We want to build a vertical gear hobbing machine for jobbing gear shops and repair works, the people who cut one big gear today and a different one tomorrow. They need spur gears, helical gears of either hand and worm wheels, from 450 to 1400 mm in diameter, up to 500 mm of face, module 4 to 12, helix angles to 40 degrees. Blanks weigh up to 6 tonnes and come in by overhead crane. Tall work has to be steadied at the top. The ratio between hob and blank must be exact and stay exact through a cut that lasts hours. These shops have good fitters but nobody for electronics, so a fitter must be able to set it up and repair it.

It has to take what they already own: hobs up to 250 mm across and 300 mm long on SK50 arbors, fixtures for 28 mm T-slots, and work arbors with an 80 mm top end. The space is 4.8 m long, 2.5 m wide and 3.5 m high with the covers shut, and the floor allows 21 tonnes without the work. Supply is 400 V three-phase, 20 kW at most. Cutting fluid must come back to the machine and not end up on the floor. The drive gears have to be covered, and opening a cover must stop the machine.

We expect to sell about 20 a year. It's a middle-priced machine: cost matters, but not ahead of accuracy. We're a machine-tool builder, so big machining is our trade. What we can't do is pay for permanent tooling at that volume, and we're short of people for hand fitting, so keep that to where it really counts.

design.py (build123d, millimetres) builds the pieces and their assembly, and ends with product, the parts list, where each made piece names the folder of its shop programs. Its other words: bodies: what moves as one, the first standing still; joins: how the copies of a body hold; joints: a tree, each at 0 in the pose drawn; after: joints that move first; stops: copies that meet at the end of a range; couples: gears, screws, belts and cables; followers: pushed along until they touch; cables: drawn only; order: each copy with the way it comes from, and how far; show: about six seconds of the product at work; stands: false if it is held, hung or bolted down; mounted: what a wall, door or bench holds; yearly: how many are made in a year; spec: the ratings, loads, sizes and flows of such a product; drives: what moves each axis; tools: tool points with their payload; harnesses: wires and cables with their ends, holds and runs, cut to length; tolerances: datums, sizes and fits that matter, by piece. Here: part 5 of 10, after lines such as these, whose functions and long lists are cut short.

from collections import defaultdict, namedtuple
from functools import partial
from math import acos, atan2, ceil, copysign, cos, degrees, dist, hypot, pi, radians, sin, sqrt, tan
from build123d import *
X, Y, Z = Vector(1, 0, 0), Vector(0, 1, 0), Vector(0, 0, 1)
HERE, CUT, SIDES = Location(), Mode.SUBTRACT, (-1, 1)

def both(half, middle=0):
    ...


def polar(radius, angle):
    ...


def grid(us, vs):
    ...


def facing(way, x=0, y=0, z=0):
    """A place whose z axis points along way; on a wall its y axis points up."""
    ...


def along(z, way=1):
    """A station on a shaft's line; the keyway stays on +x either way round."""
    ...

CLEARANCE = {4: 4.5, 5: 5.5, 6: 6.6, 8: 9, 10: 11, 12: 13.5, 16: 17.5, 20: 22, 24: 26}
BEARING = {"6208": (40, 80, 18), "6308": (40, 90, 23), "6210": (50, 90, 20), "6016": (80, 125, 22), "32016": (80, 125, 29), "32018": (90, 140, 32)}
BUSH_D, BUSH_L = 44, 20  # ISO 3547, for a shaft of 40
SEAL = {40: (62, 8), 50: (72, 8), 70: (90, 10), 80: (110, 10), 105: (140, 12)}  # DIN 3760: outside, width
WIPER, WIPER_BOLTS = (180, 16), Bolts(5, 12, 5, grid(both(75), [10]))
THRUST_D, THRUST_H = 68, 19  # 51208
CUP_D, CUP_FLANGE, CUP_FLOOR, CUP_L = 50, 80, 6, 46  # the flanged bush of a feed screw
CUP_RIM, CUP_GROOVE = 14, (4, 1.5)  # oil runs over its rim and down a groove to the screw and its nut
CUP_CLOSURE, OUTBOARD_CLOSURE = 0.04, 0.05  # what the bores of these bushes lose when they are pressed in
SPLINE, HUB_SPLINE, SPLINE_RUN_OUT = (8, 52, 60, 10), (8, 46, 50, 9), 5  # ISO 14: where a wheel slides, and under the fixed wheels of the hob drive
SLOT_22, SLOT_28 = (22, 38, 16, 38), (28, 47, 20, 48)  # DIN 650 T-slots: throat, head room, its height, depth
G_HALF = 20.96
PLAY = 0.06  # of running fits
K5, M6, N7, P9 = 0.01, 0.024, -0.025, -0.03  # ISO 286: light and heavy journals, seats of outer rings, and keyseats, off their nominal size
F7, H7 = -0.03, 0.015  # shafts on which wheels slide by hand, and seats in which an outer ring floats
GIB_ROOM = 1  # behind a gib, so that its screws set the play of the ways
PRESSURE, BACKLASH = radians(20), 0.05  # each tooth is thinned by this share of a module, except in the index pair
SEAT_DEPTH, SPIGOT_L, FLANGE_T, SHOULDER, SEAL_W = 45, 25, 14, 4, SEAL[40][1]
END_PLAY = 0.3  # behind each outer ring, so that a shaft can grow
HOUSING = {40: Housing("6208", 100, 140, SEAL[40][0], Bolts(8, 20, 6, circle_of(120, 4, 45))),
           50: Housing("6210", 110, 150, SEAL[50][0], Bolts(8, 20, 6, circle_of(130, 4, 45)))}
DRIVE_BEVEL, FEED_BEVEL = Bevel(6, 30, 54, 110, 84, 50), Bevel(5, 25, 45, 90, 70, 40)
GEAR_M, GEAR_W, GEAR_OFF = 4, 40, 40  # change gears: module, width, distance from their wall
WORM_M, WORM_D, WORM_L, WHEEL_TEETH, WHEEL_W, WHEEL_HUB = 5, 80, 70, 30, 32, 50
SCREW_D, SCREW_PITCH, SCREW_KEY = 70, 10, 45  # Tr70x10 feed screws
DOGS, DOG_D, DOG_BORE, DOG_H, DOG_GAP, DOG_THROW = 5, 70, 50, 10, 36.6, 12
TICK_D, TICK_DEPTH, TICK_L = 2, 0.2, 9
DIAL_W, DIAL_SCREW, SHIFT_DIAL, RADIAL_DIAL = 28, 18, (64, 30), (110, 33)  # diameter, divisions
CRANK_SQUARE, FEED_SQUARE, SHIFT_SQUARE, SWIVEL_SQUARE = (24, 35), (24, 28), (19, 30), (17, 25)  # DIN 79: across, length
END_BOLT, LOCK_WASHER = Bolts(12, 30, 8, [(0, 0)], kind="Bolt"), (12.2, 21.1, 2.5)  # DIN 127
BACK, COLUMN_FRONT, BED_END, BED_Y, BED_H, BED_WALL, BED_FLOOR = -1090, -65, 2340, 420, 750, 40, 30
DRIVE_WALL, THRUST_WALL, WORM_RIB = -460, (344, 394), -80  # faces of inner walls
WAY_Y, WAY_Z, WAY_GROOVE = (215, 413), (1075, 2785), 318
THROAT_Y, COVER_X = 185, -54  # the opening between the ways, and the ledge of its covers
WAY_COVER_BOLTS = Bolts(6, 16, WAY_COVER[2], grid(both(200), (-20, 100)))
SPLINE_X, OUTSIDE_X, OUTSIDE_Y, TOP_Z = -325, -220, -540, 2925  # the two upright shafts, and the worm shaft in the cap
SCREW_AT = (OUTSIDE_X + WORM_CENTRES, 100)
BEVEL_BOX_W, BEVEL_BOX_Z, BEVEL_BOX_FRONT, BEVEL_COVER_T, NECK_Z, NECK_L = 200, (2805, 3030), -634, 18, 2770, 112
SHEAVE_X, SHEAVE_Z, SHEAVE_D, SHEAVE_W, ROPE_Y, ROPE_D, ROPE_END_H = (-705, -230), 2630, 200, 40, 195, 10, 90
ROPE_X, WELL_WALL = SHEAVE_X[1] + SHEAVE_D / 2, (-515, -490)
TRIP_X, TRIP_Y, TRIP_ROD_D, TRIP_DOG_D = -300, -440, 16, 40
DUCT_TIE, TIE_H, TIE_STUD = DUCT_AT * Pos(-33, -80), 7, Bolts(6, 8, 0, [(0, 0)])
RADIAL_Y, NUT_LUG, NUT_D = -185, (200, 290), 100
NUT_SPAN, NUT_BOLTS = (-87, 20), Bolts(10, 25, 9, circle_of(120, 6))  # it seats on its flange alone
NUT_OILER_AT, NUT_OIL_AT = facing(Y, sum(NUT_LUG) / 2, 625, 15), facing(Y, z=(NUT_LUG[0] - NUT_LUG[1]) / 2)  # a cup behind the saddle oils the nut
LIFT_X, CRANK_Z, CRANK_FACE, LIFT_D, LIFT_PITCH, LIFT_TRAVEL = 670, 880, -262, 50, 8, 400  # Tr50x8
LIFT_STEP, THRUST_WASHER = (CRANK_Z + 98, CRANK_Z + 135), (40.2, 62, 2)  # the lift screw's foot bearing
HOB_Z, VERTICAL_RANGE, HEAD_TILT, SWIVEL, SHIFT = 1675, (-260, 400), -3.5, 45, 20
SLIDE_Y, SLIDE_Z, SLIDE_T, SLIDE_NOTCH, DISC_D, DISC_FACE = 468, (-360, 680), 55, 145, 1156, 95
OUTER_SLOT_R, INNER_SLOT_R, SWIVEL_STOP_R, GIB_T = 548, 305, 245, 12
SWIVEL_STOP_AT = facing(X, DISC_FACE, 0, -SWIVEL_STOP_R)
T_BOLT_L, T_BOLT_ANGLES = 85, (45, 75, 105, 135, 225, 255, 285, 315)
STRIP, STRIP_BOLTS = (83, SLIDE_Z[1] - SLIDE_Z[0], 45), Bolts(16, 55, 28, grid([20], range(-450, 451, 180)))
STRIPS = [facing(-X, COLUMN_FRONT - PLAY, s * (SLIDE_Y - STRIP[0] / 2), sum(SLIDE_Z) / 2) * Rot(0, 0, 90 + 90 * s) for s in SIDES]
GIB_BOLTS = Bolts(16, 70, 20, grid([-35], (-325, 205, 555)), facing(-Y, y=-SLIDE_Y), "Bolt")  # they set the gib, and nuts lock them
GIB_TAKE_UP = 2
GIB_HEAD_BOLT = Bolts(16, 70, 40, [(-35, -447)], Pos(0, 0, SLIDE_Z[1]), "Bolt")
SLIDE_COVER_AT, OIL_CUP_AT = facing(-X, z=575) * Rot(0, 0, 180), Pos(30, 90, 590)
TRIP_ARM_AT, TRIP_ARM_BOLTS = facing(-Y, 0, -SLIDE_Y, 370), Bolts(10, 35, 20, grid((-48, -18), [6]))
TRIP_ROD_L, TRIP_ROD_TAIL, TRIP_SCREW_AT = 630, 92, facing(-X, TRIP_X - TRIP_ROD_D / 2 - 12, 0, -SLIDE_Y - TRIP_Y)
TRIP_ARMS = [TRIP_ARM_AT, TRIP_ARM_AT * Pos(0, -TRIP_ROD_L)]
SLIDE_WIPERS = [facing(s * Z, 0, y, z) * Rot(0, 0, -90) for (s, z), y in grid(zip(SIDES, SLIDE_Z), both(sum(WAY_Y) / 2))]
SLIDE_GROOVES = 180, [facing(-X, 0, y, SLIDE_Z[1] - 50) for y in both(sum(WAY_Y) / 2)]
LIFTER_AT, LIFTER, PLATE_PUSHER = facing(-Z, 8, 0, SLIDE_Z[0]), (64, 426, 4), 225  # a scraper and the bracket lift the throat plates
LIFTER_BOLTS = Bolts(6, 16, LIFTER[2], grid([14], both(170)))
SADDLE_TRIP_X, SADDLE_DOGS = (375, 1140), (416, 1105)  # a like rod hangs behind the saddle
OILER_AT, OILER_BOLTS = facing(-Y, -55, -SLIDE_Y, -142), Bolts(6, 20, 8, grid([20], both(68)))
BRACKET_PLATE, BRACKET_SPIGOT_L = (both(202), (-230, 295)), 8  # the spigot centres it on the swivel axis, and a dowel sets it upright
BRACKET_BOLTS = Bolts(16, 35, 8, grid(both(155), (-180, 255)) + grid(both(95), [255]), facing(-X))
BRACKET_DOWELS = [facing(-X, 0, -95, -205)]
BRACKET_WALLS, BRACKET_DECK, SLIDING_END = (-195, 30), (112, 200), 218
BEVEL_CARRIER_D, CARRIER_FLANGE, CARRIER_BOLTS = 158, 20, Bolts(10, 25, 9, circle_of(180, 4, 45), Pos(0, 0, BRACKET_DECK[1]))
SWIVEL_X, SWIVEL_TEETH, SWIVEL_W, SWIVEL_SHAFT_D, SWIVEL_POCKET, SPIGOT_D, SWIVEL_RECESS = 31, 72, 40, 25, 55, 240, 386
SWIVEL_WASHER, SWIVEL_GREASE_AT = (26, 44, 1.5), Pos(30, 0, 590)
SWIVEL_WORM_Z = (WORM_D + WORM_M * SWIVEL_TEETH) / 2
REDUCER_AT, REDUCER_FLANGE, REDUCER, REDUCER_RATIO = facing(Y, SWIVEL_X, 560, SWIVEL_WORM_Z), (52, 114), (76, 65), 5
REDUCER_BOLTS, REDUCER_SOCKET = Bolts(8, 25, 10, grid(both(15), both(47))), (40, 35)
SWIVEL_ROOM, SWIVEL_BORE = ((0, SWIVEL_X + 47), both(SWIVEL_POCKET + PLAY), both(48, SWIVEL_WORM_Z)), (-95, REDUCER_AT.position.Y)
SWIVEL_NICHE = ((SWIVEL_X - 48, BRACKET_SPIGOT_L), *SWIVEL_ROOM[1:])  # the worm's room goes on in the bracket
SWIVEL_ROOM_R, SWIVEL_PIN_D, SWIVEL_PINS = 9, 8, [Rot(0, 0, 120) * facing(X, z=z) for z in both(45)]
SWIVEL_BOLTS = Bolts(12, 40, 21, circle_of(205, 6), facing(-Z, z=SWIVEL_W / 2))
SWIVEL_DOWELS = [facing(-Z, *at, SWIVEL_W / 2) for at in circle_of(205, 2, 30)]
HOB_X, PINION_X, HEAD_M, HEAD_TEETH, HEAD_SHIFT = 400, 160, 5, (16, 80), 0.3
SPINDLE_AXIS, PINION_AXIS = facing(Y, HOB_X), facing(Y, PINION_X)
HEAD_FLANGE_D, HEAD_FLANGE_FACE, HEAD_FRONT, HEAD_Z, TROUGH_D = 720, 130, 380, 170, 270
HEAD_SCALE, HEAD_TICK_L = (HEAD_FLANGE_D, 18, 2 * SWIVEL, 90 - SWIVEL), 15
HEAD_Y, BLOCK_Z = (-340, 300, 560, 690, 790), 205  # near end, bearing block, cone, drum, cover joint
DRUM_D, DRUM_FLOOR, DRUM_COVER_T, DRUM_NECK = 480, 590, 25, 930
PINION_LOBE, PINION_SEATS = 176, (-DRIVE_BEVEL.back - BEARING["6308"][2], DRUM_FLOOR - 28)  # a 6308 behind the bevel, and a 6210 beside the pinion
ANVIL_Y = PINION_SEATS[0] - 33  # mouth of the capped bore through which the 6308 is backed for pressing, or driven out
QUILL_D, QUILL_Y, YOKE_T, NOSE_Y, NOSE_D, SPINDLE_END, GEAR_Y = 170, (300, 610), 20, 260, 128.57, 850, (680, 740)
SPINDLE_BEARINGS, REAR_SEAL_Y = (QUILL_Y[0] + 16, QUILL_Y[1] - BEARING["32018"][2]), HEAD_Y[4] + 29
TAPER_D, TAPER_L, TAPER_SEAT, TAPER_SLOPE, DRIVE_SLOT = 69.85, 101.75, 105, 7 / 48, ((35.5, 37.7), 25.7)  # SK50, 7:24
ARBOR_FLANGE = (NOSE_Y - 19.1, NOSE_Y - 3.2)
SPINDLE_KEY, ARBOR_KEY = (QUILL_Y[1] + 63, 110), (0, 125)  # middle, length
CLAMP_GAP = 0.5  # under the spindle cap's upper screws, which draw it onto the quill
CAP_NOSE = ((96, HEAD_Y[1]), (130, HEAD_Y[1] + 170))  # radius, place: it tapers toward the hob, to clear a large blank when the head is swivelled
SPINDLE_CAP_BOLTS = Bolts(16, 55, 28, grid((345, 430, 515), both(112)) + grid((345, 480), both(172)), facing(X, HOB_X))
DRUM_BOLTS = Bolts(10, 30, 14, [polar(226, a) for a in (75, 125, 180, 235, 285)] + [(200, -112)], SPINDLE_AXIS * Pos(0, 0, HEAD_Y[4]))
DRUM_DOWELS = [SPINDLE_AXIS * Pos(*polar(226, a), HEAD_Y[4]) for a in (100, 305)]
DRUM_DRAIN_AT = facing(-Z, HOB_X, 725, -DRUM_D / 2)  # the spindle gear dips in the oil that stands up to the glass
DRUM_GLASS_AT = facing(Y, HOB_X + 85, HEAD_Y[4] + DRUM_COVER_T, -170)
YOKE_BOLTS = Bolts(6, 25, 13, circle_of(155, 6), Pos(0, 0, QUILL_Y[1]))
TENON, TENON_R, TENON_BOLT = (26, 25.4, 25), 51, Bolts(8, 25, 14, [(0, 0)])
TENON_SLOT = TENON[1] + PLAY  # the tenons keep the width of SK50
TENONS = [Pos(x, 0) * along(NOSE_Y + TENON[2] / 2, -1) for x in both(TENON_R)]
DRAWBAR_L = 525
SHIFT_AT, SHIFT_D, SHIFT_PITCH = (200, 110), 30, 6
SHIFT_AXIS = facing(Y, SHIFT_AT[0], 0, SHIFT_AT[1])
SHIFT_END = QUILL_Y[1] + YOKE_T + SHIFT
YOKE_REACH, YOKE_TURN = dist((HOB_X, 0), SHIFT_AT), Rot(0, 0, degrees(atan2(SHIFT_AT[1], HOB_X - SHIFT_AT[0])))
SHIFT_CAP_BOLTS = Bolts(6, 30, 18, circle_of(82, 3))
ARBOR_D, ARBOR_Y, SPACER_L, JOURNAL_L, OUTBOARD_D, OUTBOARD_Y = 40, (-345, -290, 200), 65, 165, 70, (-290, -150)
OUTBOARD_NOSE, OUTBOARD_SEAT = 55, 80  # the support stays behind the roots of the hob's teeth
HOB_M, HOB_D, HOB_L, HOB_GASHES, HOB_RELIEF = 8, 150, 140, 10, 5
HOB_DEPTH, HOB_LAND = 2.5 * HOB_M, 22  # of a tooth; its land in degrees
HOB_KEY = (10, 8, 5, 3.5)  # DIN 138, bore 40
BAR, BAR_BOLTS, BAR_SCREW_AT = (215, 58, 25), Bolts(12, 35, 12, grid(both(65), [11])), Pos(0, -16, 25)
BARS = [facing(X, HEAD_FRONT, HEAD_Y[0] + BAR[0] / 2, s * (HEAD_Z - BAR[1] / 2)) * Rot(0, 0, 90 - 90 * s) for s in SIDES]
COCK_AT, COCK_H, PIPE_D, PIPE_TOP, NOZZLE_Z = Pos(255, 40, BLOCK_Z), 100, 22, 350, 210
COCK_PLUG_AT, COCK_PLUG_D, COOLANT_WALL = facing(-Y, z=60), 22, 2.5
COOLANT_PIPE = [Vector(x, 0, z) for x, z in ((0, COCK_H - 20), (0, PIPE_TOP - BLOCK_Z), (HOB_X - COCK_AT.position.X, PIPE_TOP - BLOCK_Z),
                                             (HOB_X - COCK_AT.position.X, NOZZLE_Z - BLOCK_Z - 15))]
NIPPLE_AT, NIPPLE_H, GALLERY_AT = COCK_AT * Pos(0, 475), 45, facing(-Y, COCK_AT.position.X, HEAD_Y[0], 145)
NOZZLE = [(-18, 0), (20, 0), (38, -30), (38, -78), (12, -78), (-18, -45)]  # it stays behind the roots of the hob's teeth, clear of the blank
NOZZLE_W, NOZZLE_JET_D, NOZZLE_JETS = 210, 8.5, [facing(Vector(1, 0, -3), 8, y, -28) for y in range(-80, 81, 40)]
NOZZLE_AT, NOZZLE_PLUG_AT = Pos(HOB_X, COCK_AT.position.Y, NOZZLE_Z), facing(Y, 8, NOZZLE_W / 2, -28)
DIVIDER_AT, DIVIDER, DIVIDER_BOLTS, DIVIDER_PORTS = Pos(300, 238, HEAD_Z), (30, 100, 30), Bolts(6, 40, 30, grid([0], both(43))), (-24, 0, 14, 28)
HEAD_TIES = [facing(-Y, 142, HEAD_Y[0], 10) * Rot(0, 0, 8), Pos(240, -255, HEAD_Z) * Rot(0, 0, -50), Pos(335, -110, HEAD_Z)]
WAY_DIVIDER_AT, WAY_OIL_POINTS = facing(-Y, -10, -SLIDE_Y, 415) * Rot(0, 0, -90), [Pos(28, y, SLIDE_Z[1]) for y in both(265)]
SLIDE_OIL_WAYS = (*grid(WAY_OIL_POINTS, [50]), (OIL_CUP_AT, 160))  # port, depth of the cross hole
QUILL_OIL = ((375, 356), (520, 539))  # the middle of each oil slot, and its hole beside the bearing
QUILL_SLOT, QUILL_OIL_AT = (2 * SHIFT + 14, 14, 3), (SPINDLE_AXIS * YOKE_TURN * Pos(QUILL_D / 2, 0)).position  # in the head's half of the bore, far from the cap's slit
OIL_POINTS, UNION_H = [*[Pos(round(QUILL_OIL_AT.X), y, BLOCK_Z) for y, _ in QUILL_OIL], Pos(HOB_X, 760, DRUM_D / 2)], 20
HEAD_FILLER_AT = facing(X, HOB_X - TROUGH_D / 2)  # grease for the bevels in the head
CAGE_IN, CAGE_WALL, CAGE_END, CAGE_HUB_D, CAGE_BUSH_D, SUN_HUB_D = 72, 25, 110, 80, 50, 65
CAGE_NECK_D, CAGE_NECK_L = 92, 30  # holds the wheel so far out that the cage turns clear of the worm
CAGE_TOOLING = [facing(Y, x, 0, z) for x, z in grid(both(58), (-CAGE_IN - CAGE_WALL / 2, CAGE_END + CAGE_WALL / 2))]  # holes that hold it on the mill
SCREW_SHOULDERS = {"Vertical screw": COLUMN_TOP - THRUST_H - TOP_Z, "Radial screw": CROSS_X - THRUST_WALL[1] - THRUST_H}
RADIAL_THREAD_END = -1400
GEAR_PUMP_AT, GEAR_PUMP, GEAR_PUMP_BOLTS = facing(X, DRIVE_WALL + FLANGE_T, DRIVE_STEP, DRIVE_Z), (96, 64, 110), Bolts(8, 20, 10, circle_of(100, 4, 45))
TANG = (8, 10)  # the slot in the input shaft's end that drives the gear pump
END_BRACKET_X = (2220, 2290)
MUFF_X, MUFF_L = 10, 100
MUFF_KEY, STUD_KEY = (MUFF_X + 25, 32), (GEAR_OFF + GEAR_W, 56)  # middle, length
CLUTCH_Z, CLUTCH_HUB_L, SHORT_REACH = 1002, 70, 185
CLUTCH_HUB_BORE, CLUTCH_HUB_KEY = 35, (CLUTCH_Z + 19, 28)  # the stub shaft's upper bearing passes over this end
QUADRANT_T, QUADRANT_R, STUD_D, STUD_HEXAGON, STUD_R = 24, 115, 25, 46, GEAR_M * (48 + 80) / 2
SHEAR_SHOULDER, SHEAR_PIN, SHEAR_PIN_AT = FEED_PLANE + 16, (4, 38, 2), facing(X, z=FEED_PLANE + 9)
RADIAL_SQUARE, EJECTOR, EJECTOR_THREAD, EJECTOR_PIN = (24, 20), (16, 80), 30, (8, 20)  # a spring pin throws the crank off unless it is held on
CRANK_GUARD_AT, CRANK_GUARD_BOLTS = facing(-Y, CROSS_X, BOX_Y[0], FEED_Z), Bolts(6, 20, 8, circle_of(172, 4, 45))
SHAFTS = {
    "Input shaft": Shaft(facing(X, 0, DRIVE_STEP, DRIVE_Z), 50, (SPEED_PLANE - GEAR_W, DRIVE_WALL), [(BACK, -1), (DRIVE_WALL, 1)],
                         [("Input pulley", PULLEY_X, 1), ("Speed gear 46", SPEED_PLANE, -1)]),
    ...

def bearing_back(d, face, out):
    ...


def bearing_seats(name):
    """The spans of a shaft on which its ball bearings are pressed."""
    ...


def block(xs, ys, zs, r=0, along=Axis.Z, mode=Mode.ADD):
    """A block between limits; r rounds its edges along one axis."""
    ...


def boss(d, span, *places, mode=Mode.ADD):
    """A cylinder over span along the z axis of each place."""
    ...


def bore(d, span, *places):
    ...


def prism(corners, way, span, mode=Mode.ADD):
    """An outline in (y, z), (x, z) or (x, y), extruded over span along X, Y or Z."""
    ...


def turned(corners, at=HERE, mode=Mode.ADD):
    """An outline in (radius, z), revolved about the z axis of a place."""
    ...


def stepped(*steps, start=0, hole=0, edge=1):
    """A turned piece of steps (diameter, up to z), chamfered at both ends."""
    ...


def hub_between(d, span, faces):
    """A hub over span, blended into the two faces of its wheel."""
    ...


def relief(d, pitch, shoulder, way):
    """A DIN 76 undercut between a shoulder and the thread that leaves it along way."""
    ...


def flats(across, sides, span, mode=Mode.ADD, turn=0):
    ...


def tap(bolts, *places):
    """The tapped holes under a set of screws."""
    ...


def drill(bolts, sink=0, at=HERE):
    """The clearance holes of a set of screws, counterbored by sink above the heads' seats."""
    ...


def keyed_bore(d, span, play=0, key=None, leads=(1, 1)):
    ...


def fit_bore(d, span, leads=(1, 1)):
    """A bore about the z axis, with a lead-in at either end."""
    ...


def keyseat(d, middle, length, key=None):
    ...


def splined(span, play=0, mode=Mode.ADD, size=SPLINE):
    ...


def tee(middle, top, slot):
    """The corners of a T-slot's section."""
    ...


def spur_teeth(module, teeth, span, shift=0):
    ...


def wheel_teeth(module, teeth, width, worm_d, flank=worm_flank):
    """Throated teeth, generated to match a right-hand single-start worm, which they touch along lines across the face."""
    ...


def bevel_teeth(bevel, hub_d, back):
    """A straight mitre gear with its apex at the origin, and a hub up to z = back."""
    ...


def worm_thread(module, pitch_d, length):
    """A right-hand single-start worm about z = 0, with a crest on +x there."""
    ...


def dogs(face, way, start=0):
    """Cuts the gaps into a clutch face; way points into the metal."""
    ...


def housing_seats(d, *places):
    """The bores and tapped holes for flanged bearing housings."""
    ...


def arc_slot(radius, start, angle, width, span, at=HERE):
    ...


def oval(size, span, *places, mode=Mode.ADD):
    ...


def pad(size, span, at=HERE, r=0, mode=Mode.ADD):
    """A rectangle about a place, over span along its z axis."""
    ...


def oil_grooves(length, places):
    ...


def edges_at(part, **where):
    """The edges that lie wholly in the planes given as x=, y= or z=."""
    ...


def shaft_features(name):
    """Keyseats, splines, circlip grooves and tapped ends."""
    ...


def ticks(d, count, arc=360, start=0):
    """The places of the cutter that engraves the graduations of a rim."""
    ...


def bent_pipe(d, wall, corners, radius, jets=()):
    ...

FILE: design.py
# ---------------------------------------------------------------- hob slide
def make_hob_slide():
    axis, worm = facing(X), facing(Y, SWIVEL_X, 0, SWIVEL_WORM_Z)
    (low, top), lip = SLIDE_Z, COLUMN_FRONT - PLAY
    with BuildPart() as slide:
        prism([(-SLIDE_Y, low), (SLIDE_Y, low), (SLIDE_Y, top, 25), (SLIDE_NOTCH, top, 25), (SLIDE_NOTCH, 500), (-SLIDE_NOTCH, 500), (-SLIDE_NOTCH, top, 25),
               (-SLIDE_Y, top, 25)], X, (lip, SLIDE_T))
        fillet([e for e in edges_at(slide, x=SLIDE_T) if e.center().Z > low + 1], 15)
        block((lip, 40), (-540, -WAY_Y[1]), (-55, 170), 15, Axis.X)
        block((lip, 0), (-SLIDE_Y, -WAY_Y[1]), (0, top))
        boss(44, (-100, 0), OIL_CUP_AT, SWIVEL_GREASE_AT)
        pad(REDUCER_FLANGE, (-90, 0), REDUCER_AT, 8)
        block((lip, 0), (-WAY_Y[1] - GIB_T - PLAY, WAY_Y[1]), SLIDE_Z, mode=CUT)
        # the swivel face: an outer ring for a tangential head, and an inner one for this head
        turned([(0, 0), (DISC_D / 2 - 25, 0), (DISC_D / 2, 40), (DISC_D / 2, DISC_FACE), (505, DISC_FACE), (500, DISC_FACE - 6), (395, DISC_FACE - 6),
                (390, DISC_FACE), (0, DISC_FACE)], axis * Rot(0, 0, -90))
        block((0, DISC_FACE), both(DISC_D), (-DISC_D, low), mode=CUT)
        for radius in (OUTER_SLOT_R, INNER_SLOT_R):
            turned(tee(radius, DISC_FACE, SLOT_22), axis * Rot(0, 0, -90), CUT)  # T-slot 22
        bore(52, (0, DISC_FACE - SLOT_22[3] + SLOT_22[2]), axis * Pos(0, -INNER_SLOT_R))  # the T-bolts go in here
        arc_slot(SWIVEL_STOP_R, 270 - SWIVEL, 2 * SWIVEL, 16.1, (DISC_FACE - 14, DISC_FACE), axis)
        # seat of the head, and rooms of the swivel wheel and worm
        bore(SPIGOT_D, (0, DISC_FACE), axis)
        bore(SWIVEL_RECESS, (0, SWIVEL_X + SWIVEL_W / 2 + 0.2), axis)
        bore(16, (-25, 0), *BRACKET_DOWELS)
        block(*SWIVEL_ROOM, SWIVEL_ROOM_R, Axis.X, CUT)
        turned([*grid((0, 0.1), [SWIVEL_BORE[0] - 7.5]), *grid([(SWIVEL_SHAFT_D + PLAY) / 2], SWIVEL_BORE), (0, SWIVEL_BORE[1])], worm, CUT)
        bore(G_HALF, (-20, 0), OIL_CUP_AT, SWIVEL_GREASE_AT)
        bore(12, (SWIVEL_WORM_Z - SWIVEL_GREASE_AT.position.Z, 0), SWIVEL_GREASE_AT)
        bore(10, (-12, 0), *WAY_OIL_POINTS)
        for at, deep in SLIDE_OIL_WAYS:
            bore(8, (-deep - 4, 0), at)
            bore(6, (0, at.position.X), at * facing(-X, z=-deep))
        oil_grooves(*SLIDE_GROOVES)
        for bolts, *places in ((STRIP_BOLTS, *STRIPS), (BRACKET_BOLTS,), (GIB_BOLTS,), (GIB_HEAD_BOLT,), (TRIP_ARM_BOLTS, *TRIP_ARMS), (OILER_BOLTS, OILER_AT),
                               (WAY_COVER_BOLTS, SLIDE_COVER_AT), (DIVIDER_BOLTS, WAY_DIVIDER_AT), (REDUCER_BOLTS, REDUCER_AT),
                               (WIPER_BOLTS, *SLIDE_WIPERS), (LIFTER_BOLTS, LIFTER_AT)):
            tap(bolts, *places)
    return slide.part


def make_slide_keeper():
    with BuildPart() as keeper:
        pad(STRIP, (0, STRIP[2]))
        drill(STRIP_BOLTS, 20)
    return keeper.part


def make_slide_gib():
    face = -WAY_Y[1] - PLAY
    with BuildPart() as gib:
        block((COLUMN_FRONT, 0), (face - GIB_T + GIB_ROOM, face), SLIDE_Z)
        block((COLUMN_FRONT, 0), (-SLIDE_Y + 3, face), (SLIDE_Z[1], SLIDE_Z[1] + GIB_HEAD_BOLT.grip))
        bore(16.2, (GIB_BOLTS.grip - GIB_BOLTS.length, 0), *GIB_BOLTS.seats)
        oval((CLEARANCE[16] + GIB_TAKE_UP, CLEARANCE[16]), (0, GIB_HEAD_BOLT.grip), GIB_HEAD_BOLT.seats[0] * Pos(0, -GIB_TAKE_UP / 2) * Rot(0, 0, 90), mode=CUT)
    return gib.part


def make_slide_bracket():
    """Carries the sliding bevel, the head shaft, the feed nut and the ropes behind the slide."""
    (rear, nose), (low, top), axis, upright = BRACKET_WALLS, BRACKET_DECK, facing(X), Pos(SPLINE_X, 0)
    with BuildPart() as bracket:
        block((-25, 0), *BRACKET_PLATE, 20, Axis.X)
        boss(SWIVEL_RECESS - PLAY, (0, BRACKET_SPIGOT_L), axis)
        block((-45, -25), both(25), (top, PLATE_PUSHER))
        side = [(-20, THROAT_Y - 5), (-100, THROAT_Y - 5), (-100, ROPE_Y + 19), (-170, ROPE_Y + 19, 20), (SPLINE_X - 102, 85, 60)]
        prism(side + [(x, -y, *r) for x, y, *r in side[::-1]], Z, BRACKET_DECK)
        boss(160, (-25, nose), axis)
        boss(96, (rear, 0), axis)
        prism([(-78, low), (-78, -78, 70), (78, -78, 70), (78, low)], X, (rear, rear + 50))
        block((rear, -20), both(15), (0, low))
        block((-170, -45), (-160, 15), (low + 25, top), 20, mode=CUT)
        bore(68, BRACKET_WALLS, axis)
        block(*SWIVEL_NICHE, SWIVEL_ROOM_R, Axis.X, CUT)
        bore(16, (0, 25), *BRACKET_DOWELS)
        housing_seats(50, *[axis * along(*wall) for wall in SHAFTS["Head shaft"].walls])
        bore(BEVEL_CARRIER_D, BRACKET_DECK, upright)
        tap(CARRIER_BOLTS, upright)
        bore(NUT_D, BRACKET_DECK, Pos(SCREW_AT))
        tap(NUT_BOLTS, Pos(*SCREW_AT, top))
        bore(16, (top - 35, top), *[Pos(ROPE_X, y) for y in both(ROPE_Y)])
        drill(BRACKET_BOLTS, 20)
    return bracket.part


def make_bevel_carrier():
    (low, top), (_, seat, width) = BRACKET_DECK, BEARING["6016"]
    with BuildPart() as carrier:
        stepped((BEVEL_CARRIER_D - 10, low + 16), (BEVEL_CARRIER_D, top), (202, top + CARRIER_FLANGE), start=low, hole=seat - 12)
        fit_bore(seat + N7, (low, low + width), (1, 0))
        fit_bore(seat + N7, (top - width, top + CARRIER_FLANGE), (0, 1))
        drill(CARRIER_BOLTS, 12)
    return carrier.part


def make_trip_arm():
    rod = facing(Y, TRIP_X, 0, -SLIDE_Y - TRIP_Y)
    with BuildPart() as arm:
        prism([(TRIP_X - 16, -12), (-2, -12, 6), (-2, 24, 6), (-96, 24, 6), (-108, 12, 12), (TRIP_X - 16, 12)], Z, (0, TRIP_ARM_BOLTS.grip))
        block(both(16, TRIP_X), both(12), (rod.position.Z - 14, 0))
        bore(TRIP_ROD_D, both(12), rod)
        bore(8, (-20, 0), TRIP_SCREW_AT)
        drill(TRIP_ARM_BOLTS)
    return arm.part


def make_trip_rod(length=TRIP_ROD_L + TRIP_ROD_TAIL - 12):
    with BuildPart() as rod:
        stepped((TRIP_ROD_D, 12), start=-length - 12)
    return rod.part


def make_saddle_trip_rod():
    return make_trip_rod(SADDLE_TRIP_X[1] - SADDLE_TRIP_X[0])


def make_trip_dog():
    with BuildPart() as dog:
        end = [(TRIP_ROD_D / 2, 15), (TRIP_DOG_D / 2 - 10 * tan(radians(30)), 15), (TRIP_DOG_D / 2, 5)]  # a ramp for the switch's roller
        turned(end + [(r, -z) for r, z in end[::-1]])
        bore(8, (0, TRIP_DOG_D), facing(X))
    return dog.part


# ---------------------------------------------------------------- hob head
def drum_outline(span):
    """The housing round the spindle gear, its pinion and the shift screw."""
    with BuildSketch(Plane.XZ.offset(-span[0])) as section:
        lean = degrees(acos((DRUM_D - PINION_LOBE) / 2 / (HOB_X - PINION_X)))
        tangents = [(x - polar(d / 2, lean)[0], side * polar(d / 2, lean)[1])
                    for x, d, side in ((HOB_X, DRUM_D, 1), (PINION_X, PINION_LOBE, 1), (PINION_X, PINION_LOBE, -1), (HOB_X, DRUM_D, -1))]
        Polygon(*tangents, align=None)
        for at, d in (((HOB_X, 0), DRUM_D), ((PINION_X, 0), PINION_LOBE), (SHIFT_AT, 100)):
            with Locations(at):
                Circle(d / 2)
    extrude(section.sketch, span[1] - span[0], dir=Y)


def make_hob_head():
    near, block_y, cone_y, drum_y, end = HEAD_Y
    axis, back = facing(X), DISC_FACE + 5
    with BuildPart() as head:
        # swivel flange, trough, bearing block and gear drum
        boss(HEAD_FLANGE_D, (DISC_FACE, HEAD_FLANGE_FACE), axis)
        fillet(edges_at(head, x=HEAD_FLANGE_FACE), 12)
        boss(SPIGOT_D - PLAY, (SWIVEL_X + SWIVEL_W / 2, DISC_FACE), axis)
        prism([(back, -HEAD_Z), (HEAD_FRONT, -HEAD_Z), (HEAD_FRONT, HEAD_Z), (back, HEAD_Z, 45)], Y, (near, block_y))
        for side in SIDES:
            prism([(back, side * HEAD_Z), (300, side * HEAD_Z), (HEAD_FLANGE_FACE, side * 262), (back, side * 262)], Y, both(165))
        prism([(back, -BLOCK_Z, 60), (HOB_X, -BLOCK_Z), (HOB_X, BLOCK_Z), (back, BLOCK_Z, 60)], Y, (block_y, drum_y))
        turned([(0, cone_y), (BLOCK_Z + 3, cone_y), (DRUM_D / 2, drum_y), (0, drum_y)], SPINDLE_AXIS)
        drum_outline((drum_y, end))
        boss(50, (-40, 0), COCK_AT)
        boss(24, (-10, 0), OIL_POINTS[2])
        boss(40, (-10, 0), DRUM_DRAIN_AT)
        bore(TROUGH_D, (near, block_y), SPINDLE_AXIS)
        bore(QUILL_D, (block_y, end), SPINDLE_AXIS)
        block((HOB_X - CLAMP_GAP, HOB_X), (block_y, cone_y), (0, BLOCK_Z), mode=CUT)
        # rooms of the gears, the yoke and the bevels
        turned([(0, DRUM_FLOOR), (180, DRUM_FLOOR), (212, GEAR_Y[0] - SHIFT - 6), (212, end), (0, end)], SPINDLE_AXIS, CUT)
        oval((YOKE_REACH + 68, 68), (DRUM_FLOOR, end), SPINDLE_AXIS * YOKE_TURN * Pos(YOKE_REACH / 2, 0), mode=CUT)
        (first, second), seat = PINION_SEATS, (BEARING["6210"][1] + N7) / 2
        turned([(0, first - 8), (40, first - 8), (40, first), (seat, first), (seat, first + 25), (48, first + 30), (48, -85), (82, -85), (82, 45), (48, 45),
                (48, second - 5), (seat, second - 5), (seat, DRUM_FLOOR), (52, DRUM_FLOOR), (52, end), (0, end)], PINION_AXIS, CUT)
        bore(HOUSING[40].seal, (ANVIL_Y, first), PINION_AXIS)
        bore(166, (0, PINION_X), axis)
        bore(G_HALF, (-30, 5), HEAD_FILLER_AT)
        for ys in ((near + 30, ANVIL_Y), (block_y + 100, cone_y)):
            block((DISC_FACE, 235), ys, (-HEAD_Z + 30, -70 if ys[0] > 0 else 65), 20, Axis.X, CUT)
        bore(SHIFT_D + PLAY, (near, near + 60), SHIFT_AXIS)
        bore(SHIFT_D + 2, (near + 60, end), SHIFT_AXIS)
        # coolant passage from the hose nipple to the cock
        bore(G_HALF, (-20, 0), COCK_AT, NIPPLE_AT, GALLERY_AT)
        bore(50, (0, 20), COCK_AT)
        bore(16, (GALLERY_AT.position.Z - BLOCK_Z, 0), COCK_AT, NIPPLE_AT)
        bore(18, (near - NIPPLE_AT.position.Y - 15, 0), GALLERY_AT)
        bore(10, (-12, 0), *OIL_POINTS)
        bore(6, (-175, 0), *OIL_POINTS)
        bore(G_HALF, (-35, 0), DRUM_DRAIN_AT)
        bore(16, (0, 28), SWIVEL_STOP_AT)
        bore(16, (-25, 0), *[axis * along(SWIVEL_X) * at for at in SWIVEL_DOWELS])
        bore(8, (-18, 0), *DRUM_DOWELS)
        bore(CLEARANCE[20], (DISC_FACE, HEAD_FLANGE_FACE), *[axis * Pos(polar(INNER_SLOT_R, a)) for a in T_BOLT_ANGLES])
        bore(TICK_D, (0, HEAD_TICK_L), *[axis * Pos(0, 0, DISC_FACE) * at for at in ticks(*HEAD_SCALE)])
        for bolts, *places in ((SPINDLE_CAP_BOLTS,), (DRUM_BOLTS,), (BAR_BOLTS, *BARS), (SWIVEL_BOLTS, axis * along(SWIVEL_X)),
                               (SHIFT_CAP_BOLTS, SHIFT_AXIS * along(near, -1)), (DIVIDER_BOLTS, DIVIDER_AT), (TIE_STUD, *HEAD_TIES)):
            tap(bolts, *places)
    return head.part


def make_spindle_cap():
    span, (near, far) = (HEAD_Y[1], HEAD_Y[2] - 1), CAP_NOSE
    with BuildPart() as relieved:
        block((HOB_X + 58, HOB_X + BLOCK_Z), (near[1], far[1]), both(BLOCK_Z))
        turned([(0, near[1]), near, far, (0, far[1])], SPINDLE_AXIS, CUT)
    with BuildPart() as cap:
        side = [(HOB_X, BLOCK_Z), (HOB_X + 36, BLOCK_Z, 15), (HOB_X + 58, 100, 40), (HOB_X + 112, 50, 75)]
        prism(side + [(x, -z, *r) for x, z, *r in side[::-1]], Y, span)
        add(relieved.part, mode=CUT)
        bore(QUILL_D, span, SPINDLE_AXIS)
        drill(SPINDLE_CAP_BOLTS, 80)
    return cap.part


def make_drum_cover():
    start = HEAD_Y[4]
    with BuildPart() as cover:
        drum_outline((start, start + DRUM_COVER_T))
        boss(156, (start, DRUM_NECK), PINION_AXIS)
        boss(120, (start, start + 40), SPINDLE_AXIS)
        bore(HOUSING[50].spigot, (start, DRUM_NECK), PINION_AXIS)
        housing_seats(50, PINION_AXIS * along(DRUM_NECK))
        bore(72, (start, start + 40), SPINDLE_AXIS)
        bore(SEAL[70][0], (REAR_SEAL_Y, start + 40), SPINDLE_AXIS)
        bore(8, (0, DRUM_COVER_T), *DRUM_DOWELS)
        bore(G_HALF, (-DRUM_COVER_T, 0), DRUM_GLASS_AT)
        drill(DRUM_BOLTS, 12)
    return cover.part


def make_quill():
    (front, rear), (_, seat, width) = QUILL_Y, BEARING["32018"]
    with BuildPart() as quill:
        stepped((QUILL_D - PLAY, rear), start=front, hole=seat - 14)
        fit_bore(seat + N7, (front, SPINDLE_BEARINGS[0] + width), (1, 0))
        fit_bore(seat + N7, (SPINDLE_BEARINGS[1], rear), (0, 1))
        for middle, hole in QUILL_OIL:  # oil reaches the bearings over the whole shift
            oval(QUILL_SLOT[:2], (-QUILL_SLOT[2], 0), facing(X, QUILL_D / 2, 0, middle) * Rot(0, 0, 90), mode=CUT)
            bore(CLEARANCE[6], (0, QUILL_D), facing(X, z=hole))
        tap(YOKE_BOLTS)
    return quill.part


def make_shift_yoke():
    span = (QUILL_Y[1], QUILL_Y[1] + YOKE_T)
    with BuildPart() as yoke:
        boss(QUILL_D + 10, span)
        oval((YOKE_REACH + 60, 60), span, Pos(YOKE_REACH / 2, 0))
        fillet([e for e in yoke.edges().filter_by(Axis.Z) if 0 < e.center().X < YOKE_REACH / 2], 12)
        bore(126, span)
        bore(SHIFT_D, span, Pos(YOKE_REACH, 0))  # Tr30x6
        drill(YOKE_BOLTS, 8)
    return yoke.part


def make_shift_screw():
    near = HEAD_Y[0]
    with BuildPart() as screw:
        stepped((SHIFT_D, near - 12), (50, near), (SHIFT_D, SHIFT_END), start=near - 85)
        flats(SHIFT_SQUARE[0], 4, (near - 85 - SHIFT_SQUARE[1], near - 85))
        tap(END_BOLT, along(SHIFT_END))
    return screw.part


def make_shift_stop():
    with BuildPart() as washer:
        stepped((44, END_BOLT.grip), hole=CLEARANCE[12])
    return washer.part


def make_shift_cap():
    with BuildPart() as cap:
        stepped((100, 25), (66, 45), hole=SHIFT_D + PLAY, edge=2)
        bore(52, (0, 12 + PLAY))
        drill(SHIFT_CAP_BOLTS, 8)
    return cap.part


def dial(hole, d, count):
    with BuildPart() as ring:
        stepped((d, DIAL_W), hole=hole)
        bore(TICK_D, (0, TICK_L), *ticks(d, count))
        bore(8, (0, d), facing(X, z=DIAL_SCREW))
    return ring.part


def make_shift_dial():
    return dial(SHIFT_D, *SHIFT_DIAL)


def make_radial_dial():
    return dial(40, *RADIAL_DIAL)


def make_hob_spindle():
    small = TAPER_D - 2 * TAPER_SEAT * TAPER_SLOPE
    with BuildPart() as spindle:
        stepped((NOSE_D, QUILL_Y[0] - 3), (105, SPINDLE_BEARINGS[0]), (90 + M6, SPINDLE_BEARINGS[0] + BEARING["32018"][2]),
                (90 + K5, QUILL_Y[1] - 1), (80, GEAR_Y[1] + 18), (70, SPINDLE_END), start=NOSE_Y, hole=26)
        relief(80, 2, GEAR_Y[1] - 6, 1)
        turned([(0, NOSE_Y), (TAPER_D / 2, NOSE_Y), (small / 2, NOSE_Y + TAPER_SEAT), (0, NOSE_Y + TAPER_SEAT)], mode=CUT)  # SK50
        bore(36, (NOSE_Y, NOSE_Y + 140))
        block(both(NOSE_D), both(TENON_SLOT / 2), (NOSE_Y, NOSE_Y + TENON[2] / 2), mode=CUT)
        tap(TENON_BOLT, *TENONS)
        keyseat(80, *SPINDLE_KEY)
    return spindle.part


def make_drive_tenon():
    with BuildPart() as tenon:
        pad(TENON, (0, TENON[2]))
        drill(TENON_BOLT, 12)
    return tenon.part


def make_spindle_gear():
    width, hub = GEAR_Y[1] - GEAR_Y[0], QUILL_Y[1] - GEAR_Y[0]
    with BuildPart() as gear:
        spur_teeth(HEAD_M, HEAD_TEETH[1], (0, width), -HEAD_SHIFT)
        turned([(0, hub), (52, hub), (52, 0, 2), (60, 0), (60, width), (0, width)])
        for face, floor in ((0, 16), (width, width - 16)):
            turned([(65, face), (70, floor, 5), (165, floor, 5), (170, face)], mode=CUT)
        keyed_bore(80, (hub, width))
    return gear.part

def make_pinion_shaft():
    start, end = SHAFTS["Pinion shaft"].ends
    with BuildPart() as shaft:
        stepped((40 + K5, -DRIVE_BEVEL.back), (50 + F7, PINION_SEATS[1]), (50 + K5, PINION_SEATS[1] + BEARING["6210"][2]),
                *zip((60, 50 + K5), *bearing_seats("Pinion shaft")), (50 + F7, end), start=start)
        spur_teeth(HEAD_M, HEAD_TEETH[0], (GEAR_Y[0] - SHIFT, GEAR_Y[1] + SHIFT), HEAD_SHIFT)
        shaft_features("Pinion shaft")
    return shaft.part


def make_hob_arbor():
    (tip, thread, collar), flange = ARBOR_Y, ARBOR_FLANGE
    with BuildPart() as arbor:
        stepped((36, thread), (ARBOR_D, collar), (70, flange[0]), (97.5, flange[1]), start=tip)
        turned([(0, flange[1]), (TAPER_D / 2, flange[1]), (TAPER_D / 2, NOSE_Y), (TAPER_D / 2 - TAPER_L * TAPER_SLOPE, NOSE_Y + TAPER_L), (0, NOSE_Y + TAPER_L)])  # SK50
        relief(36, 4, thread, -1)
        for side, floor in zip(SIDES, DRIVE_SLOT[0]):
            block((side * floor, side * 50), both(DRIVE_SLOT[1] / 2), flange, mode=CUT)
        bore(24, (NOSE_Y + TAPER_L - 50, NOSE_Y + TAPER_L))
        keyseat(ARBOR_D, *ARBOR_KEY, HOB_KEY)
    return arbor.part


def make_drawbar():  # M24
    with BuildPart() as bar:
        stepped((24, 0), (50, 8), start=-DRAWBAR_L)
        flats(36, 6, (8, 30))
    return bar.part


def make_hob():
    """A single-start right-hand hob; each tooth is relieved behind its cutting face, and a gash lies before it."""
    lead, tip, depth, land = pi * HOB_M, HOB_D / 2, HOB_DEPTH, HOB_LAND
    flank = [(tip - h, lead / 4 + (h - depth / 2) * tan(PRESSURE)) for h in (0, depth + 4)]
    face = flank + [(r, -z) for r, z in flank[::-1]]
    tooth = Solid.make_loft([Wire.make_polygon([(*polar(r - drop, a), z + lead * a / 360) for r, z in face]) for a, drop in ((0, 0), (land, HOB_RELIEF))], True)
    count, step = int((HOB_L / 2 - 18) / lead * HOB_GASHES), 360 / HOB_GASHES
    gash = ((0, 0), (HOB_RELIEF, land), (HOB_RELIEF + 3, land), (HOB_RELIEF + 3, step))
    with BuildPart() as hob:
        stepped((70, HOB_L / 2), start=-HOB_L / 2)
        prism([polar(tip - depth - drop, step * k + a) for k in range(HOB_GASHES) for drop, a in gash], Z, both(HOB_L / 2 - 5))
        add([tooth.moved(Pos(0, 0, lead * k / HOB_GASHES) * Rot(0, 0, step * k)) for k in range(-count, count + 1)])
        keyed_bore(ARBOR_D, both(HOB_L / 2), key=HOB_KEY)
    return hob.part


def make_arbor_spacer():
    with BuildPart() as spacer:
        stepped((60, SPACER_L), hole=ARBOR_D)
    return spacer.part


def make_arbor_journal():
    with BuildPart() as journal:
        stepped((OUTBOARD_D - PLAY, JOURNAL_L), hole=ARBOR_D)
    return journal.part


def make_outboard_support():
    face = HOB_X - HEAD_FRONT
    with BuildPart() as support:
        boss(TROUGH_D, OUTBOARD_Y)
        block((face, -TROUGH_D), both(TROUGH_D), OUTBOARD_Y, mode=CUT)
        prism([(face, -100), (face, 100), (-OUTBOARD_NOSE, 50, 12), (-OUTBOARD_NOSE, -50, 12)], Z, OUTBOARD_Y)
        bore(OUTBOARD_SEAT, OUTBOARD_Y)
        bore(6, (0, 80), facing(-X, z=sum(OUTBOARD_Y) / 2))  # oil hole
    return support.part


def make_outboard_bush():
    with BuildPart() as bush:
        stepped((OUTBOARD_SEAT + 0.07, OUTBOARD_Y[1] - OUTBOARD_Y[0]), hole=OUTBOARD_D + OUTBOARD_CLOSURE)
        bore(6, (0, 80), facing(-X, z=(OUTBOARD_Y[1] - OUTBOARD_Y[0]) / 2))
    return bush.part


def make_clamp_bar():
    with BuildPart() as bar:
        pad(BAR, (0, BAR[2]), r=4)
        bore(12, (-BAR[2], 0), BAR_SCREW_AT)
        drill(BAR_BOLTS, 15)
    return bar.part


def make_coolant_pipe():
    return bent_pipe(PIPE_D, COOLANT_WALL, COOLANT_PIPE, 2 * PIPE_D)


def make_coolant_nozzle():
    """Spreads the coolant along the hob through a row of holes."""
    with BuildPart() as nozzle:
        prism(NOZZLE, Y, both(NOZZLE_W / 2))
        bore(PIPE_D + 0.1, (-15, 0))
        bore(16, (-28, 0))
        bore(16, (10 - NOZZLE_W, 0), NOZZLE_PLUG_AT)
        bore(NOZZLE_JET_D, (0, 100), *NOZZLE_JETS)
        bore(G_HALF, (-15, 0), NOZZLE_PLUG_AT)
    return nozzle.part


# ---------------------------------------------------------------- shafts and screws, mostly
def journals(name):
    """The steps of a shaft as far as its last bearing: it is relieved ahead of each seat."""
    d = SHAFTS[name].d
    return [step for seat in bearing_seats(name) for step in zip((d + F7, d + K5), seat)]


def plain_shaft(name, square=(0, 0)):
    """A ground shaft, which is a slip fit except under its bearings; square is that for a crank at its start."""
    d, (start, end), (across, length) = SHAFTS[name].d, SHAFTS[name].ends, square
    with BuildPart() as shaft:
        stepped(*journals(name), (d + F7, end), start=start + length)
        if length:
            flats(across, 4, (start, start + length))
        shaft_features(name)
    return shaft.part


def make_input_shaft():
    with BuildPart() as shaft:
        add(plain_shaft("Input shaft"))
        block(both(30), both(TANG[0] / 2), (DRIVE_WALL - TANG[1], DRIVE_WALL), mode=CUT)
    return shaft.part


def make_main_shaft():
    return plain_shaft("Main shaft")


def make_head_shaft():
    return plain_shaft("Head shaft")


def make_differential_shaft():
    return plain_shaft("Differential shaft")


def make_index_shaft():
    return plain_shaft("Index shaft")


def make_take_off_shaft():
    return plain_shaft("Take-off shaft", FEED_SQUARE)  # with the feed clutch open, a crank on it moves the hob slide


def make_lead_shaft():
    return plain_shaft("Lead shaft")


def make_feed_shaft():
    start, end = SHAFTS["Feed shaft"].ends
    with BuildPart() as shaft:
        stepped((STUD_D + F7, SHEAR_SHOULDER), *journals("Feed shaft"), (40 + F7, end), start=start)
        shaft_features("Feed shaft")
        bore(SHEAR_PIN[0], both(20), SHEAR_PIN_AT)
    return shaft.part


def make_shear_sleeve():
    """Runs free on the feed shaft once its pin has sheared: it is shorter than its journal, so the end washer cannot clamp it."""
    with BuildPart() as sleeve:
        stepped((40 + F7, SHEAR_SHOULDER - 0.2), start=SHAFTS["Feed shaft"].ends[0], hole=STUD_D)
        shaft_features("Feed shaft")
        bore(SHEAR_PIN[0], both(20), SHEAR_PIN_AT)
    return sleeve.part


def make_shear_pin():
    d, length, neck = SHEAR_PIN
    with BuildPart() as pin:
        stepped((d + 0.02, length / 2), start=-length / 2, edge=0.4)
        for low, high in (both(0.5, z) for z in both(STUD_D / 2)):
            turned([(neck / 2, low), (d, low), (d, high), (neck / 2, high)], mode=CUT)
    return pin.part


def make_stub_shaft():
    start, end = SHAFTS["Stub shaft"].ends
    with BuildPart() as shaft:
        stepped(*journals("Stub shaft"), (40 + F7, CLUTCH_Z), (CLUTCH_HUB_BORE + 0.04, end), start=start)
        keyseat(CLUTCH_HUB_BORE, *CLUTCH_HUB_KEY)
        shaft_features("Stub shaft")
    return shaft.part


def make_outside_shaft():
    start, end = SHAFTS["Outside shaft"].ends
    with BuildPart() as shaft:
        stepped((40 - PLAY, CLUTCH_Z + CLUTCH_HUB_L), *journals("Outside shaft"), (40 + F7, end), start=start)  # its foot runs in the clutch hub's bush
        shaft_features("Outside shaft")
    return shaft.part


def make_top_shaft():
    return plain_shaft("Top shaft")


def make_link_shaft():
    return plain_shaft("Link shaft")


def make_cross_shaft():
    end = along(SHAFTS["Cross shaft"].ends[0], -1)
    with BuildPart() as shaft:
        add(plain_shaft("Cross shaft", RADIAL_SQUARE))
        bore(EJECTOR[0], (-EJECTOR_THREAD - 6, 0), end)
        bore(14, (-EJECTOR[1] - 2, 0), end)
    return shaft.part


def make_crank_guard():
    """Shrouds the radial feed's dial and crank square, which spin in rapid travel; the dial is read from above."""
    with BuildPart() as guard:
        stepped((190, CRANK_GUARD_BOLTS.grip), (154, 54), (60, 100), hole=48)
        bore(HOUSING[40].flange + 2, (0, 48))
        bore(24, (0, 80), facing(Y, z=27))
        drill(CRANK_GUARD_BOLTS)
    return guard.part


def make_crank_shaft():
    return plain_shaft("Crank shaft", CRANK_SQUARE)


def make_lift_screw():
    start, end = SHAFTS["Lift screw"].ends
    with BuildPart() as screw:
        stepped((40 + K5, LIFT_STEP[1] + THRUST_WASHER[2]), (LIFT_D, end), start=start)
        shaft_features("Lift screw")
    return screw.part


def make_spline_shaft():
    name = "Spline shaft"
    with BuildPart() as shaft:
        stepped(*journals(name), (50 + F7, SHAFTS[name].ends[1]), start=SHAFTS[name].ends[0])
        splined([bearing_back(50, *wall) for wall in SHAFTS[name].walls], PLAY)
        shaft_features(name)
    return shaft.part


def make_table_drive_shaft():
    with BuildPart() as shaft:
        stepped((40 + K5, END_BRACKET_X[1]), start=MUFF_X + 1)
        splined((MUFF_X + MUFF_L / 2, bearing_back(40, END_BRACKET_X[1], 1)), PLAY)
        keyseat(40, *MUFF_KEY)
    return shaft.part


def make_muff():
    with BuildPart() as muff:
        stepped((96, MUFF_L / 2), start=-MUFF_L / 2, edge=3)
        keyed_bore(40, both(MUFF_L / 2))
    return muff.part


def make_swivel_shaft():
    start, end = SHAFTS["Swivel shaft"].ends
    with BuildPart() as shaft:
        stepped((SWIVEL_SHAFT_D, end - SWIVEL_SQUARE[1]), start=start)
        boss(SWIVEL_SHAFT_D, (0, end - SWIVEL_SQUARE[1]))
        flats(SWIVEL_SQUARE[0], 4, (end - SWIVEL_SQUARE[1], end))
        bore(SWIVEL_PIN_D, both(20), *SWIVEL_PINS)
    return shaft.part


def make_vertical_screw():
    (start, end), shoulder = SHAFTS["Vertical screw"].ends, SCREW_SHOULDERS["Vertical screw"]
    with BuildPart() as screw:
        stepped((SCREW_D, shoulder), (40 + M6, shoulder + THRUST_H / 2), (40 + K5, end), start=start)
        keyseat(40, 0, SCREW_KEY)
    return screw.part


def make_radial_screw():
    (start, end), shoulder = SHAFTS["Radial screw"].ends, SCREW_SHOULDERS["Radial screw"]
    with BuildPart() as screw:
        stepped((50, RADIAL_THREAD_END), (SCREW_D, shoulder), (40 + M6, shoulder + THRUST_H / 2), (40 + K5, end), start=start)
        keyseat(40, 0, SCREW_KEY)
    return screw.part


def make_feed_nut():
    with BuildPart() as nut:
        stepped((NUT_D, 0), (140, NUT_SPAN[1]), start=NUT_SPAN[0], hole=SCREW_D)
        drill(NUT_BOLTS, 12)
        bore(CLEARANCE[6], (0, NUT_D), NUT_OIL_AT)
    return nut.part


def make_thrust_cup():
    with BuildPart() as cup:
        stepped((CUP_D + 0.05, -CUP_FLOOR), (CUP_FLANGE, CUP_RIM), start=-CUP_L, hole=40 + PLAY + CUP_CLOSURE)
        bore(THRUST_D, (0, CUP_RIM))
        block((0, 20 + CUP_GROOVE[1]), both(CUP_GROOVE[0] / 2), (-CUP_L, 0), mode=CUT)
    return cup.part


def make_end_washer():
    with BuildPart() as washer:
        stepped((60, END_BOLT.grip), hole=CLEARANCE[12])
    return washer.part


def bearing_housing(d, *outside):
    size, (_, ring, _) = HOUSING[d], BEARING[HOUSING[d].bearing]
    outside = outside or [(size.flange, FLANGE_T)]
    end = outside[-1][1]
    with BuildPart() as housing:
        stepped((size.spigot, 0), *outside, start=-SPIGOT_L, hole=size.seal - 6)
        fit_bore(ring + H7, (-SPIGOT_L, END_PLAY - SHOULDER), (1, 0))
        bore(ring - 10, (-SHOULDER, 2))
        fit_bore(size.seal, (end - SEAL_W, end), (0, 1))
        drill(size.bolts, end)
    return housing.part


def make_bearing_housing_40():
    return bearing_housing(40)


def make_bearing_housing_50():
    return bearing_housing(50)


def make_pump_housing():
    with BuildPart() as housing:
        add(bearing_housing(50))
        tap(GEAR_PUMP_BOLTS, Pos(0, 0, FLANGE_T))
    return housing.part


def make_neck_housing():
    return bearing_housing(40, (HOUSING[40].flange, 60), (85, NECK_L))


# ---------------------------------------------------------------- wheels, mostly
def spur_gear(teeth, hole, spline=None):
    with BuildPart() as gear:
        spur_teeth(GEAR_M, teeth, (2, GEAR_W - 2))
        hub_between(hole + 35, (0, GEAR_W), (2, GEAR_W - 2))
        if spline:
            splined((0, GEAR_W), mode=CUT, size=spline)
            fit_bore(spline[1], (0, GEAR_W))
        else:
            keyed_bore(hole, (0, GEAR_W))
    return gear.part


def make_change_gear_48():
    return spur_gear(48, 40)


def make_change_gear_72():
    return spur_gear(72, 40)


def make_change_gear_80():
    return spur_gear(80, 40)


def make_gear_spacer():
    with BuildPart() as spacer:
        stepped((60, GEAR_W))
        keyed_bore(40, (0, GEAR_W))
    return spacer.part


def make_speed_gear_46():
    return spur_gear(46, 50, HUB_SPLINE)


def make_speed_gear_60():
    return spur_gear(60, 50)


def make_speed_gear_74():
    return spur_gear(74, 50, HUB_SPLINE)


def make_differential_gear():
    return spur_gear(60, SUN_HUB_D)


def make_drive_bevel():
    front, back, hub = DRIVE_BEVEL.front, DRIVE_BEVEL.back, DRIVE_BEVEL.hub
    with BuildPart() as gear:
        bevel_teeth(DRIVE_BEVEL, hub, back)
        turned([(27.5, back), (29.5, back - 2), (hub / 2, back - 2), (hub / 2, back)], mode=CUT)  # its back touches a bearing's inner ring only
        splined((front, back), mode=CUT, size=HUB_SPLINE)
        fit_bore(HUB_SPLINE[1], (front, back))
    return gear.part


def make_feed_bevel():
    with BuildPart() as gear:
        bevel_teeth(FEED_BEVEL, FEED_BEVEL.hub, FEED_BEVEL.back)
        keyed_bore(FEED_BEVEL.bore, (FEED_BEVEL.front, FEED_BEVEL.back))
    return gear.part


def make_sliding_bevel():
    with BuildPart() as gear:
        bevel_teeth(DRIVE_BEVEL, 92, BRACKET_DECK[0])
        boss(80 + K5, (BRACKET_DECK[0], BRACKET_DECK[1] - 3))
        stepped((80, SLIDING_END), start=BRACKET_DECK[0])
        relief(80, 2, BRACKET_DECK[1] - 3, 1)
        splined((0, SLIDING_END), mode=CUT)
    return gear.part


def make_clutch_bevel():
    end = FEED_BEVEL.back + DOG_H
    with BuildPart() as gear:
        bevel_teeth(FEED_BEVEL, DOG_D, end)
        dogs(end, -1)
        bore(BUSH_D, (0, end))
    return gear.part


def make_sun_bevel():
    end = CAGE_IN + CAGE_WALL + 1 + GEAR_W
    with BuildPart() as gear:
        bevel_teeth(FEED_BEVEL, 84, CAGE_IN - PLAY)
        boss(SUN_HUB_D, (CAGE_IN - 1, end))
        boss(SUN_HUB_D + 0.04, (end - GEAR_W, end))
        bore(BUSH_D, (0, end))
        keyseat(SUN_HUB_D, end - GEAR_W / 2, 32)
    return gear.part


def make_planet_bevel():
    with BuildPart() as gear:
        bevel_teeth(FEED_BEVEL, FEED_BEVEL.hub, CAGE_IN - PLAY)
        bore(BUSH_D, (0, CAGE_IN))
    return gear.part


def make_planet_pin():
    with BuildPart() as pin:
        stepped((40, CAGE_IN), (42.03, CAGE_IN + CAGE_WALL), start=FEED_BEVEL.front)
    return pin.part


def make_differential_cage():
    outer, end = CAGE_IN + CAGE_WALL, CAGE_END + CAGE_WALL
    neck = end + CAGE_NECK_L
    with BuildPart() as cage:
        block(both(outer), both(48), (-outer, end), 30, Axis.Y)
        block(both(CAGE_IN), both(48), (-CAGE_IN, CAGE_END), 12, Axis.Y, CUT)
        boss(CAGE_NECK_D, (end, neck))
        boss(CAGE_HUB_D + 0.09, (neck, neck + WHEEL_HUB))
        bore(SUN_HUB_D + PLAY, (-outer, 0))
        bore(CAGE_BUSH_D, (0, neck + WHEEL_HUB))
        bore(42, both(outer), facing(X))
        bore(CLEARANCE[8], both(48), *CAGE_TOOLING)
        keyseat(CAGE_HUB_D, neck + WHEEL_HUB / 2, 32)
    return cage.part


def make_cage_bush():
    with BuildPart() as bush:
        stepped((CAGE_BUSH_D + 0.04, CAGE_WALL + CAGE_NECK_L + WHEEL_HUB), hole=40 + PLAY)
    return bush.part


def make_feed_worm():
    with BuildPart() as worm:
        worm_thread(WORM_M, WORM_D, WORM_L)
        keyed_bore(40, both(WORM_L / 2))
    return worm.part


def worm_wheel(hole):
    with BuildPart() as wheel:
        wheel_teeth(WORM_M, WHEEL_TEETH, WHEEL_W, WORM_D)
        boss(hole + 30, both(WHEEL_HUB / 2))
        keyed_bore(hole, both(WHEEL_HUB / 2))
    return wheel.part


def make_screw_wheel():
    return worm_wheel(40)


def make_cage_wheel():
    return worm_wheel(CAGE_HUB_D)
